**Hand-over after the customer visit**

A builder of small bench milling machines wants a ball screw table drive that arrives ready to bolt in: screw and nut, support blocks, and a bracket that joins the nut to the table. Their fitters now lose half a day matching loose parts. They need 5,000 sets a year.

**Work**
- Travel at least 150 mm, at 200 mm/s or more.
- Thrust 1,000 N in slow cuts and 1,800 N in a crash, both ways.
- Motor: 3,000 rpm, 1.27 Nm continuous. Its coupling takes a 10 mm shaft, 15 mm long.
- Lost motion on reversal under 0.1 mm; position error over the travel under 0.1 mm.
- Up to 150 N sideways anywhere on the screw; 1,200 N transport knocks at the undriven end.
- The screw may run 20 K warmer than the bed.
- Parts moving with the table: 0.5 kg at most.

**Fit**
- Length 420 mm at most, in a channel 70 mm wide.
- Table underside 45 mm above the bed, passing over both ends.
- Screw axis 25 mm above the bed and 30 mm from a locating ledge, both within 0.05 mm.
- Bed threads: two M6, 46 mm apart, at the undriven end; four M6 on 46 x 13 mm at the driven end. The undriven pair may lie 4 mm out along the screw.
- Some beds carry either end on an upright plate instead: four M5 on 46 x 18 mm, upper pair level with the axis, placed within 1 mm.
- Table: four M5 clearance holes, 40 mm across by 24 mm along.

**Surroundings**
- Way covers keep chips out, but not oil mist. Limit switches may overrun by 6 mm; a 25 mm finger gap (ISO 13854) must then remain at each end.
- Yearly greasing without taking the screw out.

**Our side**
Works cost should stay under 90 euros a set. We are a machine shop. We cannot harden or roll threads, and there are 5,000 euros for tooling.

---

**What the brief comes down to**

The drive must hold thrust at one place, carry side load at both ends, and let a warm screw grow. It must fit between a bed and a table only 45 mm apart.

**1. Hold one end, let the other float**
- Free far end: the screw's root is 13.4 mm, so I = π × 13.4⁴ / 64 = 1,580 mm⁴. With 150 N at the end of 300 mm it bends 150 × 300³ / (3 × 206,000 × 1,580) = 4.1 mm. It needs support.
- Both ends held: 20 K of warming, rigidly resisted, gives 206,000 × 11.5e-6 × 20 × 141 mm² = 6.7 kN, far above the crash thrust.
- Chosen: a fixed block at the motor and a floating block at the far end. Over 317 mm between bearings the screw grows 317 × 11.5e-6 × 20 = 0.07 mm.

**2. Lead and length of the screw**
- 200 mm/s at 3,000 rpm needs a lead of at least 4 mm. A 10 mm lead at 1,000 N and 90% efficiency takes 1.77 Nm, too much for the motor. A 5 mm lead takes 0.88 Nm and gives 250 mm/s.
- I take a 16 x 5 screw with 300 mm of thread. With end gaps of only 31 mm, 250 mm leaves 125 mm of stroke, and 400 mm makes the drive 465 mm long. With 300 mm there is room for 175 mm. I use the middle 150 mm, which widens the end gaps to 43.5 mm, and the length is 365 mm.
- A rolled C7 screw, bought with its nut and finished ends, has 0.05 mm of axial play and 0.05 mm of lead error in 300 mm. That suffices, so the cost aim rules out a ground screw.

**3. Where the floating bearing slides**
- The side load stands still while the screw turns. The inner ring therefore gets the snug fit, on a 10 h6 journal, and the outer ring slides in the housing.
- The bore is 26 H7, straight through. It gives 0 to 0.03 mm of play on an 8 mm wide 6000 bearing.
- The housing is 20 mm thick. Less two 1 mm chamfers, the bearing can sit 5 mm either side of the middle on the full bore, which covers the 4 mm error in the bed's holes. A shoulder in the bore would take that away.
- A snap ring holds the inner ring against the screw's shoulder with 9.15 - 8 - 1 = 0.15 mm of end play.
- The bearing is open, with its cage behind the balls, so grease goes in from the front. The ring has no lugs and is 12.2 mm across, inside the 14.6 to 20.6 mm gap between the races.

**4. A block that passes under the table**
- The crown is 43 mm high and clears the table by 2 mm. It leaves 5 mm of steel over the floating bearing's bore and 4 mm over the thrust bearings' seat.
- The M6 heads sit on shoulders 32.5 mm high, in counterbores 1.5 mm deep, and end at 37 mm. With the same counterbores in a full-height block they would end at 47.5 mm and hit the table.
- The upright M6 holes cross the M5 face holes, so a block uses one pattern at a time.
- Both blocks are C45 from flat bar. A casting needs a pattern and still has its base, side, faces and bores machined. Aluminium is softer under a bearing that slides at every warm-up.

**5. Thrust without play**
- A deep groove bearing would add its own axial play to the nut's. I use two 7001 angular contact bearings, matched face to face.
- The lid's spigot clamps the outer rings while its plate stands 0.5 mm clear of the housing. Four M3 screws at 1 Nm give 4 × 1 / (0.2 × 0.003) = 6.7 kN, 3.7 times the crash thrust.
- The screw's 16 mm surface is cut by the ball track, so no seal can run on it. A smooth collar each side of the bearings carries a lip seal. The lock nut clamps collars and inner rings with 8 / (0.2 × 0.012) = 3.3 kN.

**6. The nut bracket**
- It is 6061-T6 and weighs about 139 g. The moving parts total 139 + 220 (nut) + 30 (screws) + 2 (nipple) = 391 g. A steel bracket would bring them to about 655 g.
- The table face is 20 mm from the axis, level with the flat on the nut's flange, so a surface plate aligns the two.
- One hollow section, 52 x 40 mm, suits extrusion. The bore is then not cut from solid, but the die has to be quoted against the 5,000 euros for tooling.

**Making**
- Housing: saw, mill, drill and deburr; grind base and reference side; bore from these two; blacken.
- Fixed housing: the same, with thrust shoulder, bearing seat and seal seat finished from the lid's side in one set-up.
- Lid: mill from flat bar, with spigot, pressing face and seal seat in one set-up; blacken.
- Collars: turn from bright bar, grind faces and rim, blacken.
- Bracket: saw the extrusion, face, chamfer, bore, tap and anodise.
- Bought: screw with nut, 6000 bearing, 7001 pair, two seals, lock nut, snap ring, grease nipple, six M5 x 20 and four M3 x 8 screws.

**Assembly**
1. Build the fixed block aside: front seal, greased bearings, lid, lid screws, rear seal, collars.
2. Screw the grease nipple into the nut, which never leaves its screw.
3. Slide the bracket onto the nut. Align table face and flange flat on a surface plate, then tighten six M5 screws.
4. Slide the fixed block onto the driven end; tighten and lock the lock nut.
5. Push the greased 6000 bearing on by its inner ring and fit the snap ring.
6. Slide the floating housing over the bearing to mid-thickness. On the machine, tighten this block last.

**Check against the brief**
- Travel: met, 150 mm; the thread has room for 175 mm, but the finger gap has not. Speed: met, 250 mm/s.
- Working thrust: met on motor torque, 0.88 of 1.27 Nm.
- Crash thrust: to be tested. The bearing pair is estimated at 2,200 N. At a friction of 0.1 the table joint holds 4 × 5 kN × 0.1 = 2.0 kN.
- Lost motion and position error: 0.05 mm each by the screw's purchase limits, of 0.1 mm allowed. The give of screw, nut and bearings under thrust adds to both and must be worked out before release. With the zero set cold, position error is missed: at the floating end of the travel the nut's balls run 236 mm from the thrust pair, and warming shifts them by 236 × 11.5e-6 × 20 = 0.054 mm, which makes up to 0.104 mm even without that give. The instructions packed with each set therefore call for a new zero once the screw is warm. Warming then adds 150 × 11.5e-6 × 20 = 0.035 mm to the position error, which leaves little in hand; to be tested on a built drive.
- Side load and knocks: to be tested. The floating bearing is rated at 1.96 kN static. Two M6 at 10 Nm hold 2 × 8.3 kN × 0.1 = 1.7 kN on the bed.
- Warming: met, 0.07 mm against at least 1 mm of bore left when the holes are 4 mm out.
- Moving mass: met, 0.39 of 0.5 kg.
- Length and width: met, 365 of 420 and 60 of 70 mm. Table clearance: met, 2 mm.
- Axis position: to be ground and bored within ±0.02 mm, and measured on the first batch. On a plate the M5 holes leave 0.25 mm of play each way, so the instructions must also have the axis set from bed and ledge.
- Hole patterns: met, 46, 46 x 13 and 46 x 18 mm on the blocks, 40 x 24 mm on the bracket. Coupling shaft: met, 10 x 15 mm.
- Finger gap: met at 150 mm of travel set centrally, with at least 30 mm left after 6 mm of overrun. At the full 175 mm it is missed: nominally 25 mm to the housing, but 21 mm where the bed's holes lie 4 mm out, and 18 mm over plate bolts with washers where the plate is 1 mm out. That can crush a finger, so the stroke is 150 mm, and the instructions packed with each set have the machine's limit switches set 75 mm either side of mid-travel.
- Greasing: met at the floating bearing on the bed. To be tested at the nut, whose nipple points sideways, where the channel's walls leave a nozzle little room; if none fits, the nut needs a grease line led out. Missed at the thrust pair, which is greased once behind its seals, and at the floating bearing where a plate covers its front. Before release, each block needs a grease passage that a nozzle reaches with plate and table in place, and the pair a way out for its old grease. Still to be worked out are the passages' course between the M5 and M6 holes, room for the nozzle, an inlet in front of the floating bearing even where it sits 4 mm out, and one to the pair, which has only 1 mm free between ring and seal. The model below lacks both the passages and the way out.
- Cost: not costed. Parts and machining are still to be priced for 5,000 sets a year, and die and fixtures against the tooling money. The rolled screw, stock bearings, flat bar and extrusion serve it.

**Weak spots**
- The floating bearing has no seal. The way covers keep chips from it, but oil mist can reach its grease. The block needs a seal or cover, which the model lacks.
- Nothing stops the floating housing from sliding off once it is unbolted. The packing must hold it on, and is still to be designed.
- There are no buffers. If the machine's switches and buffers fail, the bracket hits the floating housing, or the flange screws hit the fixed one. This stays open: the brief names no machine buffers, and the buyer must be asked.
- The snap ring bears on a band only 0.8 mm wide. That is enough for sliding friction, 150 × 0.1 = 15 N, but not for thrust.

design.py (build123d, millimetres) builds the pieces and their assembly, and ends with product, the parts list, where each made piece names the folder of its shop programs. Its other words: bodies: what moves as one, the first standing still; joins: how the copies of a body hold; joints: a tree, each at 0 in the pose drawn; flexible: thin and springy; stops: copies that meet at the end of a range; couples: gears, screws, belts and cables; order: each copy with the way it comes from, and how far; show: about six seconds of the product at work; stands: false if it is held, hung or bolted down; mounted: what a wall, door or bench holds; comes_out: pulls right out; part_of: the larger machine; yearly: how many are made in a year; spec: the ratings, loads, sizes and flows of such a product; turn: leaves its place by turning.

FILE: design.py
"""Floating-end ball screw support block BF12, base uppermost, with its 16 x 5 screw, nut bracket and fixed block BK12."""
from math import copysign, cos, radians, sin, tan

from build123d import *


EDGE = 1  # chamfer of outer edges and bores
BREAK = 0.5  # chamfer of bolt holes and shaft ends

# Housing: BF 12 foot and end face
WIDTH, HEIGHT = 60, 43
THICK = 20
BASE = 25  # base to axis
SHOULDER = 32.5  # base to shoulders
CROWN_W = 34
BORE = 26  # H7 seat for a 6000 bearing
BOLT_SPAN, BOLT_ROWS = 46, 18
FACE_HOLE = 5.5
FACE_HOLES = [(side * BOLT_SPAN / 2, y) for side in (-1, 1) for y in (0, BOLT_ROWS)]
FOOT_HOLE, CBORE, CBORE_DEPTH = 6.6, 10.8, 1.5  # for M6 socket screws
FOOT_HOLES = [(side * BOLT_SPAN / 2, 0) for side in (-1, 1)]

# Open deep groove ball bearing 6000
JOURNAL = 10
BEARING_W = 8
BEARING_CORNER = 0.3
RING_UNDER = 0.005  # the outer ring is sold 0 to 0.009 under size
BALL, BALLS, BALL_CIRCLE = 4, 8, 17.3
RACE_R, RACE_PLAY = 2.1, 0.005  # raceway groove
OUTER_LAND, OUTER_RECESS = 20.6, 23.4
INNER_LAND, INNER_RECESS = 14.6, 13.2
RECESS_EDGE = 0.15
RECESS_DEPTH = 0.8
CAGE_ID, CAGE_OD = 16.9, 20.4
CAGE_BACK, CAGE_REACH, POCKET_PLAY = 3, 0.8, 0.05  # crown behind the balls
FLOAT = (THICK - BEARING_W) / 2  # each way from mid-thickness

# Lugless snap ring SW 10 of flat wire, 9.4 inside when free; a DIN 471 circlip fits the same groove
RING_W, RING_T = 1.3, 1
RING_GAP, RING_SLANT = 1, 30  # its ends are undercut, so that pliers catch under them

# Rolled ball screw 16 x 5, class C7, sold hardened and straightened with its nut fitted and its ends ground:
# shaft seat 6000 at the floating end, screw end 12 at the driven one
SCREW_D = 16
LEAD, THREAD_L, STROKE, OVERTRAVEL = 5, 300, 150, 6
END_ROOM = 37.5  # left beyond the overtravel, for fingers and the heads of end-plate bolts; it centres the stroke
TRACK_R, TRACK_CIRCLE = 1.65, 16.6  # pointed arch
CONTACT, BACKLASH = 45, 0.05  # where the balls bear on each flank, and the pair's whole axial play
JOURNAL_UNDER = 0.005  # both journals are h6, a push fit in their bearings
JOURNAL_L, GROOVE_D, GROOVE_W = 11, 9.6, 1.15  # DIN 471 groove
FIXED_D, FIXED_L, LOCK_L, LOCK_PITCH = 12, 36, 14, 1  # journal and M12 x 1-6g for the fixed block
RELIEF_D, RELIEF_W = 10.6, 1.5
DRIVE_D, DRIVE_L = 10, 15  # h7, for a clamp coupling

# Its ball nut 16 to DIN 69051
NUT_D, NUT_L, NUT_BORE = 28, 50, 16.9
PILOT_UNDER = 0.015  # g6
NUT_BALL, CIRCUITS = 3.175, 4
FLANGE_D, FLANGE_T, FLANGE_FLATS = 48, 10, 40  # a flat is set level with the table face on a plate
NUT_CIRCLE, NUT_HOLE, NUT_ANGLES = 38, 5.5, (-45, 0, 45, 135, 180, 225)
NUT_HOLES = [(NUT_CIRCLE / 2 * cos(radians(a)), NUT_CIRCLE / 2 * sin(radians(a))) for a in NUT_ANGLES]
OIL_PORT, OIL_PITCH, OIL_DEPTH, OIL_WAY = 6, 1, 8.5, 3  # M6 in the flange's rim
OIL_ANGLE, SPOT_D, SPOT_DEPTH = 22.5, 9, 0.5  # its spot face looks to the side, between table and bed
OIL_SEAT = Rot(0, 0, OIL_ANGLE) * Location((FLANGE_D / 2 - SPOT_DEPTH, 0, -FLANGE_T / 2), (0, 90, 0))

# Funnel grease nipple DIN 3405 A M6
NIPPLE_L, NIPPLE_HEX, NIPPLE_H = 6.5, 7, 3
NIPPLE_BORE, NIPPLE_FUNNEL, NIPPLE_BALL = 2, 5.5, 2.5

# Socket screws ISO 4762
M5, M5_PITCH, M5_CORE = 5, 0.8, 4.2
M5_L, M5_HEAD, M5_KEY = 20, 8.5, 4
M3, M3_PITCH, M3_CORE = 3, 0.5, 2.5
M3_L, M3_HEAD, M3_KEY = 8, 5.5, 2.5

# Nut bracket: nut housing 16
BRACKET_W, BRACKET_H = 52, 40
BRACKET_L, BRACKET_CORNER = 40, 10
TABLE_SPAN, TABLE_ROWS = 40, 24  # four M5 for the table
TABLE_HOLES = [(x * TABLE_SPAN / 2, y * TABLE_ROWS / 2) for x in (-1, 1) for y in (-1, 1)]
TAP_LEAD, TAP_ROOM = 2, 2  # the tap's cone past the full thread, and core hole past its tip
TABLE_TAP, FLANGE_TAP = 10 + TAP_LEAD, 12 + TAP_LEAD

# Fixed housing: BK 12 foot, with the outline and face holes of the floating one
FIXED_THICK, FOOT_ROWS = 25, 13
FIXED_FOOT_HOLES = [(x, side * FOOT_ROWS / 2) for x, _ in FOOT_HOLES for side in (-1, 1)]
SEAT_D, SEAT_DEPTH = 28, 18  # H7 seat for two 7001 bearings

# Angular contact bearings 7001, matched face to face: clamping their outer rings together preloads them
THRUST_BALL, THRUST_BALLS = 4.76, 10
THRUST_CIRCLE = (FIXED_D + SEAT_D) / 2
THRUST_LAND, THRUST_BACK, THRUST_FRONT = 17, 22.6, 24.5  # inner ring's land; outer ring's high and low one
THRUST_CAGE_T, THRUST_CAGE_W = 1, 7

# Lid: its spigot bears on the outer rings while its plate is still clear of the housing
LID_T, LID_GAP, SPIGOT_D = 5, 0.5, 27.95
SPIGOT_L = SEAT_DEPTH - 2 * BEARING_W + LID_GAP
LID_SPAN, LID_HOLE, LID_CBORE, LID_SINK, LID_TAP = 25, 3.4, 6, 3, 8  # four M3
LID_HOLES = [(x * LID_SPAN / 2, y * LID_SPAN / 2) for x in (-1, 1) for y in (-1, 1)]

# A collar each side of the inner rings, each in a lip seal 16 x 22 x 3
COLLAR_D, COLLAR_L = 16, 5
SEAL_D, SEAL_W, SEAL_WALL, SEAL_GRIP = 22, 3, 0.8, 0.2

# Precision lock nut M12 x 1 with three locking screws
LOCK_NUT_D, LOCK_NUT_FACE, LOCK_NUT_W = 22, 17, 8
SLOT_W, SLOT_DEPTH, GRUB, GRUB_Z = 3, 2, 4, 0.58 * LOCK_NUT_W

AXIS_Z = BRACKET_H / 2
SCREW_Y = BEARING_W / 2 + THREAD_L  # the shoulder at the driven end
END_GAP = OVERTRAVEL + END_ROOM  # housing to bracket at the start of the stroke
FLANGE_Y = THICK / 2 + END_GAP + BRACKET_L
PAIR_Y = SCREW_Y + COLLAR_L + BEARING_W  # between the two thrust bearings
LID_Y = PAIR_Y + BEARING_W + SPIGOT_L
FIXED_Y = LID_Y - LID_GAP - FIXED_THICK / 2
FAR_END = FIXED_Y - FIXED_THICK / 2 - FLANGE_Y - FLANGE_T - M5  # the feed at which the flange screws' heads meet the fixed housing
ARCH_R = TRACK_CIRCLE / 2 + (TRACK_R - NUT_BALL / 2) * cos(radians(CONTACT))  # centres of the track's two flanks
ARCH_Z = (TRACK_R - NUT_BALL / 2) * sin(radians(CONTACT)) - BACKLASH / 2
UP = (Align.CENTER, Align.CENTER, Align.MIN)
DOWN = (Align.CENTER, Align.CENTER, Align.MAX)


def symmetric(right):
    """A whole outline, anticlockwise, from its right half."""
    return right + [(-x, y) for x, y in reversed(right)]


HOUSING_OUTLINE = symmetric([(CROWN_W / 2, BASE - HEIGHT), (CROWN_W / 2, BASE - SHOULDER),
                             (WIDTH / 2, BASE - SHOULDER), (WIDTH / 2, BASE)])
BRACKET_OUTLINE = symmetric([(BRACKET_W / 2, -BRACKET_H / 2), (BRACKET_W / 2, BRACKET_H / 2 - BRACKET_CORNER),
                             (BRACKET_W / 2 - BRACKET_CORNER, BRACKET_H / 2)])
LID_OUTLINE = symmetric([(CROWN_W / 2 - EDGE, -CROWN_W / 2), (CROWN_W / 2, EDGE - CROWN_W / 2),
                         (CROWN_W / 2, CROWN_W / 2 - EDGE), (CROWN_W / 2 - EDGE, CROWN_W / 2)])


def block(thick, bore, foot_holes):
    """What both housings have in common."""
    with BuildPart() as housing:
        with BuildSketch():
            Polygon(*HOUSING_OUTLINE, align=None)
        extrude(amount=thick / 2, both=True)
        roots = housing.edges().filter_by(Axis.Z).sort_by_distance((0, 0, 0))[:2]  # of the crown: they stay sharp
        chamfer(housing.edges() - roots, EDGE)
        for face in (Plane.XY.offset(thick / 2), Plane.XY.rotated((0, 180, 0)).offset(thick / 2)):
            with Locations(face):
                CounterSinkHole(bore / 2, bore / 2 + EDGE, counter_sink_angle=90)
                with Locations(*FACE_HOLES):
                    CounterSinkHole(FACE_HOLE / 2, FACE_HOLE / 2 + BREAK, counter_sink_angle=90)
        with Locations(Plane.XZ.offset(SHOULDER - BASE)), Locations(*foot_holes):
            CounterBoreHole(FOOT_HOLE / 2, CBORE / 2, CBORE_DEPTH)
        with Locations((-Plane.XZ).offset(BASE)), Locations(*foot_holes):
            CounterSinkHole(FOOT_HOLE / 2, FOOT_HOLE / 2 + BREAK, counter_sink_angle=90)
    return housing.part


def make_housing():
    return block(THICK, BORE, FOOT_HOLES)


def make_fixed_housing():
    plain = block(FIXED_THICK, SEAL_D, FIXED_FOOT_HOLES)
    with BuildPart() as housing:
        add(plain)
        with Locations(Plane.XY.rotated((0, 180, 0)).offset(FIXED_THICK / 2)):
            CounterSinkHole(SEAT_D / 2, SEAT_D / 2 + EDGE, SEAT_DEPTH, counter_sink_angle=90)
            with Locations(*LID_HOLES):
                CounterBoreHole(M3_CORE / 2, M3 / 2, LID_TAP, LID_TAP + TAP_ROOM)  # M3 thread over its core hole
    return housing.part


def make_lid():
    with BuildPart() as lid:
        with BuildSketch():
            Polygon(*LID_OUTLINE, align=None)
        extrude(amount=-LID_T)
        chamfer(lid.edges().group_by(Axis.Z)[0], EDGE)
        Cylinder(SPIGOT_D / 2, SPIGOT_L, align=UP)
        with Locations(Plane.XY.rotated((0, 180, 0)).offset(LID_T)):
            CounterSinkHole(SEAL_D / 2, SEAL_D / 2 + EDGE, counter_sink_angle=90)
            with Locations(*LID_HOLES):
                CounterBoreHole(LID_HOLE / 2, LID_CBORE / 2, LID_SINK)
    return lid.part


def make_collar():
    with BuildPart() as collar:
        Cylinder(COLLAR_D / 2, COLLAR_L)
        chamfer(collar.edges().filter_by(GeomType.CIRCLE), BREAK)
        Hole(FIXED_D / 2)
        chamfer(collar.edges().filter_by(GeomType.CIRCLE).group_by(SortBy.RADIUS)[0], BEARING_CORNER)
    return collar.part


def make_nut_bracket():
    with BuildPart() as bracket:
        with BuildSketch():
            Polygon(*BRACKET_OUTLINE, align=None)
        extrude(amount=BRACKET_L / 2, both=True)
        blunt = bracket.edges().filter_by(Axis.Z).sort_by(Axis.Y)[2:]
        chamfer(bracket.edges() - blunt, EDGE)
        flange_face = Plane.XY.rotated((0, 180, 0)).offset(BRACKET_L / 2)
        table_face = Plane.XZ.offset(BRACKET_H / 2)
        with Locations(Plane.XY.offset(BRACKET_L / 2), flange_face):
            CounterSinkHole(NUT_D / 2, NUT_D / 2 + EDGE, counter_sink_angle=90)
        for face, places, depth in ((flange_face, NUT_HOLES, FLANGE_TAP), (table_face, TABLE_HOLES, TABLE_TAP)):
            with Locations(face), Locations(*places):
                CounterBoreHole(M5_CORE / 2, M5 / 2, depth, depth + TAP_ROOM)  # M5 thread over its core hole
    return bracket.part


def bearing_ring(seat, land, recess):
    """A ring from its seat to its land, with a raceway, and a recess in each face."""
    with BuildPart() as ring:
        with BuildSketch(Plane.XZ) as section:
            for d, width in ((recess, BEARING_W), (land, BEARING_W - 2 * RECESS_DEPTH)):
                with Locations(((seat + d) / 4, 0)):
                    Rectangle(abs(seat - d) / 2, width)
            for side in (-1, 1):
                fillet(section.vertices().sort_by_distance((seat / 2, side * BEARING_W / 2))[0], BEARING_CORNER)
                for d, z in ((recess, BEARING_W / 2), (land, BEARING_W / 2 - RECESS_DEPTH)):
                    chamfer(section.vertices().sort_by_distance((d / 2, side * z))[0], RECESS_EDGE)
            with Locations((BALL_CIRCLE / 2 + copysign(RACE_R - BALL / 2 - RACE_PLAY, land - seat), 0)):
                Circle(RACE_R, mode=Mode.SUBTRACT)
        revolve(axis=Axis.Z)
    return ring.part


def make_outer_ring():
    return bearing_ring(BORE - RING_UNDER, OUTER_LAND, OUTER_RECESS)


def make_inner_ring():
    return bearing_ring(JOURNAL, INNER_LAND, INNER_RECESS)


def make_ball():
    with BuildPart() as ball:
        Sphere(BALL / 2)
    return ball.part


def make_cage():
    with BuildPart() as cage:
        with BuildSketch(Plane.XY.offset(-CAGE_BACK)):
            Circle(CAGE_OD / 2)
            Circle(CAGE_ID / 2, mode=Mode.SUBTRACT)
        extrude(amount=CAGE_BACK + CAGE_REACH)
        with PolarLocations(BALL_CIRCLE / 2, BALLS):
            Sphere(BALL / 2 + POCKET_PLAY, rotation=(0, 0, 180), mode=Mode.SUBTRACT)
    return cage.part


def make_thrust_outer_ring():
    """Its high shoulder, the back, is above z = 0."""
    with BuildPart() as ring:
        Cylinder((SEAT_D - RING_UNDER) / 2, BEARING_W)
        fillet(ring.edges().filter_by(GeomType.CIRCLE), BEARING_CORNER)
        Hole(THRUST_BACK / 2)
        Cylinder(THRUST_FRONT / 2, BEARING_W, align=DOWN, mode=Mode.SUBTRACT)
        Torus(THRUST_CIRCLE / 2, THRUST_BALL / 2 + RACE_PLAY, mode=Mode.SUBTRACT)
    return ring.part


def make_thrust_inner_ring():
    with BuildPart() as ring:  # in one with its balls and cage
        Cylinder(THRUST_CIRCLE / 2 + THRUST_CAGE_T / 2, THRUST_CAGE_W)
        Hole(THRUST_CIRCLE / 2 - THRUST_CAGE_T / 2)
        Cylinder(THRUST_LAND / 2, BEARING_W)
        Hole(FIXED_D / 2)
        fillet(ring.edges().filter_by(GeomType.CIRCLE).group_by(SortBy.RADIUS)[0], BEARING_CORNER)
        with PolarLocations(THRUST_CIRCLE / 2, THRUST_BALLS, 180 / THRUST_BALLS):
            Sphere(THRUST_BALL / 2)
    return ring.part


def make_seal():
    """The lip points to -z. Lip and rim have their free sizes, tight on the collar and in the seat."""
    outside, lip, back = (SEAL_D + SEAL_GRIP) / 2, COLLAR_D / 2 - SEAL_GRIP, SEAL_W / 2
    with BuildPart() as seal:
        with BuildSketch(Plane.XZ):
            Polygon((outside, -back), (outside, back), (lip + SEAL_WALL, back), (lip, SEAL_WALL - back),
                    (lip + SEAL_WALL, SEAL_WALL - back), (lip + 1.5 * SEAL_WALL, back - SEAL_WALL),
                    (outside - SEAL_WALL, back - SEAL_WALL), (outside - SEAL_WALL, -back), align=None)
        revolve(axis=Axis.Z)
    return seal.part


def make_lock_nut():
    with BuildPart() as nut:
        Cylinder(LOCK_NUT_D / 2, LOCK_NUT_W, align=UP)
        chamfer(nut.edges().group_by(Axis.Z)[0], (LOCK_NUT_D - LOCK_NUT_FACE) / 2)
        Hole(FIXED_D / 2)
        with PolarLocations(LOCK_NUT_D / 2, 3, 60):
            Box(2 * SLOT_DEPTH, SLOT_W, LOCK_NUT_W, align=UP, mode=Mode.SUBTRACT)
        with PolarLocations(LOCK_NUT_D / 2, 3), Locations(Location((0, 0, GRUB_Z), (0, 90, 0))):
            Cylinder(GRUB / 2, GRUB / 2, mode=Mode.SUBTRACT)  # the locking screws, a little sunk, and their sockets
            Cylinder(GRUB / 4, GRUB, mode=Mode.SUBTRACT)
    return nut.part


def make_retaining_ring():
    outside, slope = GROOVE_D / 2 + RING_W, tan(radians(RING_SLANT))
    apex = outside + RING_GAP / 2 / slope  # where the slants of the two ends meet
    with BuildPart() as ring:
        with BuildSketch():
            Circle(outside)
            Circle(GROOVE_D / 2, mode=Mode.SUBTRACT)
            Polygon((apex * slope, 0), (0, apex), (-apex * slope, 0), align=None, mode=Mode.SUBTRACT)
        extrude(amount=RING_T)
    return ring.part


def track_turn(section):
    """One right-hand turn of a section that lies in a plane through the axis."""
    with BuildPart() as turn:
        with BuildLine():
            Helix(LEAD, LEAD, TRACK_CIRCLE / 2)
        with BuildSketch(Plane.XZ):
            add(section)
        sweep(is_frenet=True)
    return turn.part


def make_ball_screw():
    """The ball track rises from z = 0 to the floating journal; the driven end lies below."""
    with BuildSketch() as arch:
        with Locations((ARCH_R, ARCH_Z)):
            Circle(TRACK_R)
        with Locations((ARCH_R, -ARCH_Z)):
            Circle(TRACK_R, mode=Mode.INTERSECT)
    track = track_turn(arch.sketch)
    with BuildPart() as screw:
        Cylinder(SCREW_D / 2, THREAD_L, align=UP, rotation=(0, 0, 90))
        Cylinder((JOURNAL - JOURNAL_UNDER) / 2, THREAD_L + JOURNAL_L, align=UP)
        Cylinder((FIXED_D - JOURNAL_UNDER) / 2, FIXED_L, align=DOWN)
        Cylinder(DRIVE_D / 2, FIXED_L + DRIVE_L, align=DOWN)  # without its centre hole
        chamfer([face.outer_wire().edge() for face in screw.faces().filter_by(Axis.Z)], BREAK)
        for z, d, width in ((THREAD_L + BEARING_W, GROOVE_D, GROOVE_W), (LOCK_L - FIXED_L, RELIEF_D, RELIEF_W)):
            with BuildSketch(Plane.XY.offset(z)):
                Circle(SCREW_D / 2)
                Circle(d / 2, mode=Mode.SUBTRACT)
            extrude(amount=width, mode=Mode.SUBTRACT)
        for z in range(-LEAD, THREAD_L + LEAD, LEAD):
            with Locations((0, 0, z)):
                add(track, mode=Mode.SUBTRACT)
    return screw.part


def make_ball_nut():
    """The flange seats on z = 0, the pilot stands above it."""
    with BuildSketch() as ball, Locations((TRACK_CIRCLE / 2, 0)):
        Circle(NUT_BALL / 2)
    circuit = track_turn(ball.sketch)  # a row of balls as one ridge, without returns or wipers
    with BuildPart() as nut:
        with BuildSketch():
            Circle(FLANGE_D / 2)
            Rectangle(FLANGE_D, FLANGE_FLATS, mode=Mode.INTERSECT)
            with Locations(*NUT_HOLES):
                Circle(NUT_HOLE / 2, mode=Mode.SUBTRACT)
        extrude(amount=-FLANGE_T)
        Cylinder((NUT_D - PILOT_UNDER) / 2, NUT_L - FLANGE_T, align=UP)
        chamfer(nut.edges().sort_by(Axis.Z)[-1], EDGE)
        Cylinder(NUT_BORE / 2, 2 * NUT_L, rotation=(0, 0, 90), mode=Mode.SUBTRACT)
        for n in range(CIRCUITS):
            with Locations((0, 0, (FLANGE_Y - SCREW_Y) % LEAD + n * LEAD)):
                add(circuit)
        with Locations(OIL_SEAT):
            Cylinder(SPOT_D / 2, SPOT_DEPTH + BREAK, align=UP, mode=Mode.SUBTRACT)
            CounterBoreHole(OIL_WAY / 2, OIL_PORT / 2, OIL_DEPTH, FLANGE_D / 2)
    return nut.part


def make_grease_nipple():
    with BuildPart() as nipple:
        Cylinder(OIL_PORT / 2, NIPPLE_L, align=DOWN)
        chamfer(nipple.edges().sort_by(Axis.Z)[0], BREAK)
        with BuildSketch():
            RegularPolygon(NIPPLE_HEX / 2, 6, major_radius=False, rotation=30)
        extrude(amount=NIPPLE_H)
        with Locations((0, 0, NIPPLE_H)):
            CounterSinkHole(NIPPLE_BORE / 2, NIPPLE_FUNNEL / 2, counter_sink_angle=90)
        Sphere(NIPPLE_BALL / 2)  # the check ball without its spring
    return nipple.part


def socket_screw(d, length, head, key):
    with BuildPart() as screw:
        Cylinder(head / 2, d, align=UP)
        Cylinder(d / 2, length, align=DOWN)
        ends = screw.edges().filter_by(GeomType.CIRCLE).sort_by(Axis.Z)
        chamfer([ends[0], ends[-1]], d / 10)
        with BuildSketch(Plane.XY.offset(d)):
            RegularPolygon(key / 2, 6, major_radius=False)
        extrude(amount=-d / 2, mode=Mode.SUBTRACT)
    return screw.part


def make_flange_screw():
    return socket_screw(M5, M5_L, M5_HEAD, M5_KEY)


def make_lid_screw():
    return socket_screw(M3, M3_L, M3_HEAD, M3_KEY)


def on_axis(y):
    """A place on the screw's axis, y behind the housing's middle, facing the front."""
    return Location((0, y, AXIS_Z), (90, 0, 0))


def paired(reach):
    """Two places that face away from between the thrust bearings, the front one first."""
    return [on_axis(PAIR_Y - reach), on_axis(PAIR_Y + reach) * REVERSED]


REVERSED = Rot(180, 0, 0)
BALL_PLACES = [on_axis(0) * place for place in PolarLocations(BALL_CIRCLE / 2, BALLS)]

if __name__ == "__main__":
    ball, flange_screw, lid_screw = make_ball(), make_flange_screw(), make_lid_screw()
    thrust_outer, thrust_inner, collar, seal = make_thrust_outer_ring(), make_thrust_inner_ring(), make_collar(), make_seal()
    assembly = Compound(children=[
        on_axis(0) * make_housing(),  # Housing-1
        on_axis(0) * make_outer_ring(),  # Bearing outer ring-1
        on_axis(0) * make_inner_ring(),  # Bearing inner ring-1
        *[place * ball for place in BALL_PLACES],  # Bearing ball
        on_axis(0) * make_cage(),  # Bearing cage-1
        on_axis(-BEARING_W / 2) * make_retaining_ring(),  # Retaining ring-1
        on_axis(SCREW_Y) * make_ball_screw(),  # Ball screw-1
        on_axis(FLANGE_Y) * make_ball_nut(),  # Ball nut-1
        on_axis(FLANGE_Y) * OIL_SEAT * make_grease_nipple(),  # Grease nipple-1
        on_axis(FLANGE_Y - BRACKET_L / 2) * make_nut_bracket(),  # Nut bracket-1
        *[on_axis(FLANGE_Y + FLANGE_T) * Pos(x, y) * REVERSED * flange_screw for x, y in NUT_HOLES],  # Flange screw
        on_axis(FIXED_Y) * make_fixed_housing(),  # Fixed housing-1
        *[place * thrust_outer for place in paired(BEARING_W / 2)],  # Thrust bearing outer ring
        *[place * thrust_inner for place in paired(BEARING_W / 2)],  # Thrust bearing inner ring
        *[place * collar for place in paired(BEARING_W + COLLAR_L / 2)],  # Collar
        *[place * seal for place in paired(BEARING_W + COLLAR_L / 2)],  # Seal
        on_axis(LID_Y) * make_lid(),  # Lid-1
        *[on_axis(LID_Y + LID_T - LID_SINK) * Pos(x, y) * REVERSED * lid_screw for x, y in LID_HOLES],  # Lid screw
        on_axis(PAIR_Y + BEARING_W + COLLAR_L) * REVERSED * make_lock_nut(),  # Lock nut-1
    ])

BEARING = "open deep groove ball bearing 6000, 10 x 26 x 8"
THRUST_BEARING = "angular contact bearing 7001, 12 x 28 x 8, 30 deg, P5, matched DF"
SCREW_AND_NUT = f"rolled ball screw {SCREW_D} x {LEAD} C7 with flanged nut SFU1605, thread {THREAD_L} long, ends machined, 13.5 kN"
BALL_COPIES = [f"Bearing ball-{n + 1}" for n in range(BALLS)]
SCREW_COPIES = [f"Flange screw-{n + 1}" for n in range(len(NUT_HOLES))]
LID_SCREW_COPIES = [f"Lid screw-{n + 1}" for n in range(len(LID_HOLES))]
ALONG = {"at": [0, 0, AXIS_Z], "axis": [0, 1, 0]}
FRONT, BACK = [0, -1, 0], [0, 1, 0]
ROLLING = {"friction": True, "planet": True}
CAGE_RATIO = (1 - BALL / BALL_CIRCLE) / 2
BALL_RATIO = -(BALL_CIRCLE + BALL) / BALL

product = {
    "name": "Ball screw end support block BF12, with screw, nut bracket and fixed block",
    "yearly": 5000,
    "part_of": "ball screw axis of a machine",
    "stands": False,
    "mounted": ["Housing-1", "Fixed housing-1"],
    "pieces": {
        "Housing": {"folder": "housing", "material": "steel C45", "finish": "blackened steel"},
        "Fixed housing": {"folder": "fixed_housing", "material": "steel C45", "finish": "blackened steel"},
        "Lid": {"folder": "lid", "material": "steel C45", "finish": "blackened steel"},
        "Collar": {"folder": "collar", "material": "steel C45", "finish": "blackened steel"},
        "Nut bracket": {"folder": "nut_bracket", "material": "aluminium 6061-T6", "finish": "anodised aluminium"},
        "Ball screw": {"bought": SCREW_AND_NUT, "material": "bearing steel", "finish": "ground steel", "grams": 481,
                       "threads": [{"male": True, "d": FIXED_D, "pitch": LOCK_PITCH,
                                    "from": [0, 0, -FIXED_L], "to": [0, 0, LOCK_L - FIXED_L]}]},
        "Bearing outer ring": {"bought": BEARING, "material": "bearing steel", "finish": "ground steel", "grams": 11},
        "Bearing inner ring": {"bought": BEARING, "material": "bearing steel", "finish": "ground steel", "grams": 5},
        "Bearing ball": {"bought": BEARING, "material": "bearing steel", "finish": "ground steel", "grams": 0.26},
        "Bearing cage": {"bought": BEARING, "material": "PA6-GF30", "finish": "light grey plastic", "grams": 0.4},
        "Retaining ring": {"bought": "shaft snap ring SW 10, flat wire 1.3 x 1, groove 9.6", "material": "spring steel",
                           "finish": "bright steel", "grams": 0.33, "flexible": True},
        "Ball nut": {"bought": SCREW_AND_NUT, "material": "bearing steel", "finish": "bright steel", "grams": 220,
                     "threads": [{"male": False, "d": OIL_PORT, "pitch": OIL_PITCH,
                                  "from": OIL_SEAT.position, "to": (OIL_SEAT * Pos(0, 0, -OIL_DEPTH)).position}]},
        "Grease nipple": {"bought": "funnel grease nipple M6, DIN 3405 A", "material": "zinc steel", "finish": "zinc steel", "grams": 2,
                          "threads": [{"male": True, "d": OIL_PORT, "pitch": OIL_PITCH, "from": [0, 0, -NIPPLE_L], "to": [0, 0, 0]}]},
        "Thrust bearing outer ring": {"bought": THRUST_BEARING, "material": "bearing steel", "finish": "ground steel", "grams": 10},
        "Thrust bearing inner ring": {"bought": THRUST_BEARING, "material": "bearing steel", "finish": "ground steel", "grams": 11},
        "Seal": {"bought": "shaft sealing ring G 16 x 22 x 3", "material": "rubber NBR", "finish": "black rubber", "grams": 1.3},
        "Lock nut": {"bought": "precision lock nut M12 x 1, 22 x 8, radial screws", "material": "alloy steel 42CrMo4",
                     "finish": "blackened steel", "grams": 16,
                     "threads": [{"male": False, "d": FIXED_D, "pitch": LOCK_PITCH, "from": [0, 0, 0], "to": [0, 0, LOCK_NUT_W]}]},
        "Flange screw": {"bought": f"ISO4762 M{M5}x{M5_L}"},
        "Lid screw": {"bought": f"ISO4762 M{M3}x{M3_L}"},
    },
    "bodies": {
        "frame": ["Fixed housing-1", "Lid-1", *LID_SCREW_COPIES, "Seal-1", "Seal-2",
                  "Thrust bearing outer ring-1", "Thrust bearing outer ring-2", "Bearing outer ring-1"],
        "block": ["Housing-1"],
        "cage": ["Bearing cage-1"],
        **{f"ball {n}": [copy] for n, copy in enumerate(BALL_COPIES, 1)},
        "screw": ["Ball screw-1", "Bearing inner ring-1", "Retaining ring-1", "Collar-1", "Collar-2",
                  "Thrust bearing inner ring-1", "Thrust bearing inner ring-2", "Lock nut-1"],
        "carriage": ["Ball nut-1", "Grease nipple-1", "Nut bracket-1", *SCREW_COPIES],
    },
    # The floating inner ring is shut in between shoulder and snap ring; the lock nut clamps collars and thrust bearings
    "joins": [["Retaining ring-1", "Ball screw-1", "snap"], ["Seal-1", "Fixed housing-1", "press"], ["Seal-2", "Lid-1", "press"]],
    "joints": [
        # The plain bore has no stop, and the unbolted housing pulls off. Warming by 20 K shifts the bearing in it by 0.07
        {"name": "float", "type": "slide", "on": "frame", "moves": "block", **ALONG, "range": [-FLOAT - BEARING_W, FLOAT], "comes_out": True},
        {"name": "turn", "type": "hinge", "on": "frame", "moves": "screw", **ALONG},
        {"name": "orbit", "type": "hinge", "on": "frame", "moves": "cage", **ALONG},
        *[{"name": f"roll {n}", "type": "hinge", "on": "cage", "moves": f"ball {n}", "at": place.position, "axis": BACK}
          for n, place in enumerate(BALL_PLACES, 1)],
        # The machine's table keeps the bracket from turning, and its switches and buffers end the overtravel
        {"name": "feed", "type": "slide", "on": "frame", "moves": "carriage", **ALONG, "range": [-END_GAP, FAR_END]},
    ],
    "stops": [{"joint": "feed", "at": -END_GAP, "between": ["Nut bracket-1", "Housing-1"]},
              {"joint": "feed", "at": FAR_END, "between": ["Flange screw-2", "Fixed housing-1"]}],
    "couples": [
        {"follows": "feed", "drive": "turn", "ratio": -LEAD / 360, "between": ["Ball nut-1", "Ball screw-1"]},
        {"follows": "orbit", "drive": "turn", "ratio": CAGE_RATIO, **ROLLING, "between": ["Bearing ball-1", "Bearing inner ring-1"]},
        *[{"follows": f"roll {n}", "drive": "orbit", "ratio": BALL_RATIO, **ROLLING, "between": [copy, "Bearing outer ring-1"]}
          for n, copy in enumerate(BALL_COPIES, 1)],
    ],
    "order": [
        {"group": "fixed block", "steps": [
            {"put": ["Fixed housing-1"]},
            {"put": ["Seal-1"], "from": FRONT, "travel": FIXED_THICK},
            *[{"put": [f"Thrust bearing outer ring-{n}", f"Thrust bearing inner ring-{n}"], "from": BACK, "travel": FIXED_THICK} for n in (1, 2)],
            *[{"put": copies, "from": BACK, "travel": FIXED_THICK} for copies in (["Lid-1"], LID_SCREW_COPIES, ["Seal-2"], ["Collar-2"])],
            {"put": ["Collar-1"], "from": FRONT, "travel": FIXED_THICK}]},
        {"put": ["Ball screw-1", "Ball nut-1"]},
        {"put": ["Grease nipple-1"], "from": [cos(radians(OIL_ANGLE)), 0, sin(radians(OIL_ANGLE))], "travel": OIL_DEPTH},
        {"put": ["Nut bracket-1"], "from": FRONT, "travel": FLANGE_Y + THICK},
        {"put": SCREW_COPIES, "from": BACK, "travel": M5_L + M5},
        {"put": ["@fixed block"], "from": BACK, "travel": FIXED_L + DRIVE_L + COLLAR_L},
        {"put": ["Lock nut-1"], "from": BACK, "travel": LOCK_L + DRIVE_L},
        {"put": ["Bearing inner ring-1", "Bearing outer ring-1", "Bearing cage-1", *BALL_COPIES], "from": FRONT, "travel": THICK},
        {"put": ["Retaining ring-1"], "from": FRONT, "travel": JOURNAL_L},
        {"put": ["Housing-1"], "from": FRONT, "travel": THICK},
    ],
    "show": [
        {"move": {"turn": -360}, "seconds": 1.5},
        {"move": {"turn": -360 * STROKE / LEAD}, "seconds": 2.5},
        {"move": {"turn": 0}, "seconds": 2},
    ],
    "spec": {
        "size": [WIDTH, THICK / 2 + SCREW_Y + FIXED_L + DRIVE_L, BASE + AXIS_Z],
        "grams": 1530,  # the floating block with its bearing and ring weighs 265
        "mates": [["Housing-1", "BF 12"], ["Housing-1", "housing seat 6000"], ["Ball screw-1", "shaft seat 6000"],
                  ["Ball screw-1", "screw end 12"], ["Nut bracket-1", "nut housing 16"], ["Fixed housing-1", "BK 12"]],
        "loads": [{"on": "Bearing inner ring-1", "newtons": 1960, "way": [0, 0, -1], "at": [0, 0, AXIS_Z]},  # static rating of a 6000
                  *[{"on": "Ball screw-1", "newtons": 2200, "way": way, "at": [0, SCREW_Y, AXIS_Z]} for way in (FRONT, BACK)]],  # thrust rating of a BK12
        "work": [{"drive": "turn", "by": "motor", "out": "feed", "travel": LEAD, "newtons": 1000, "rated": 1270}],  # one turn of the machine's 400 W servo
    },
}
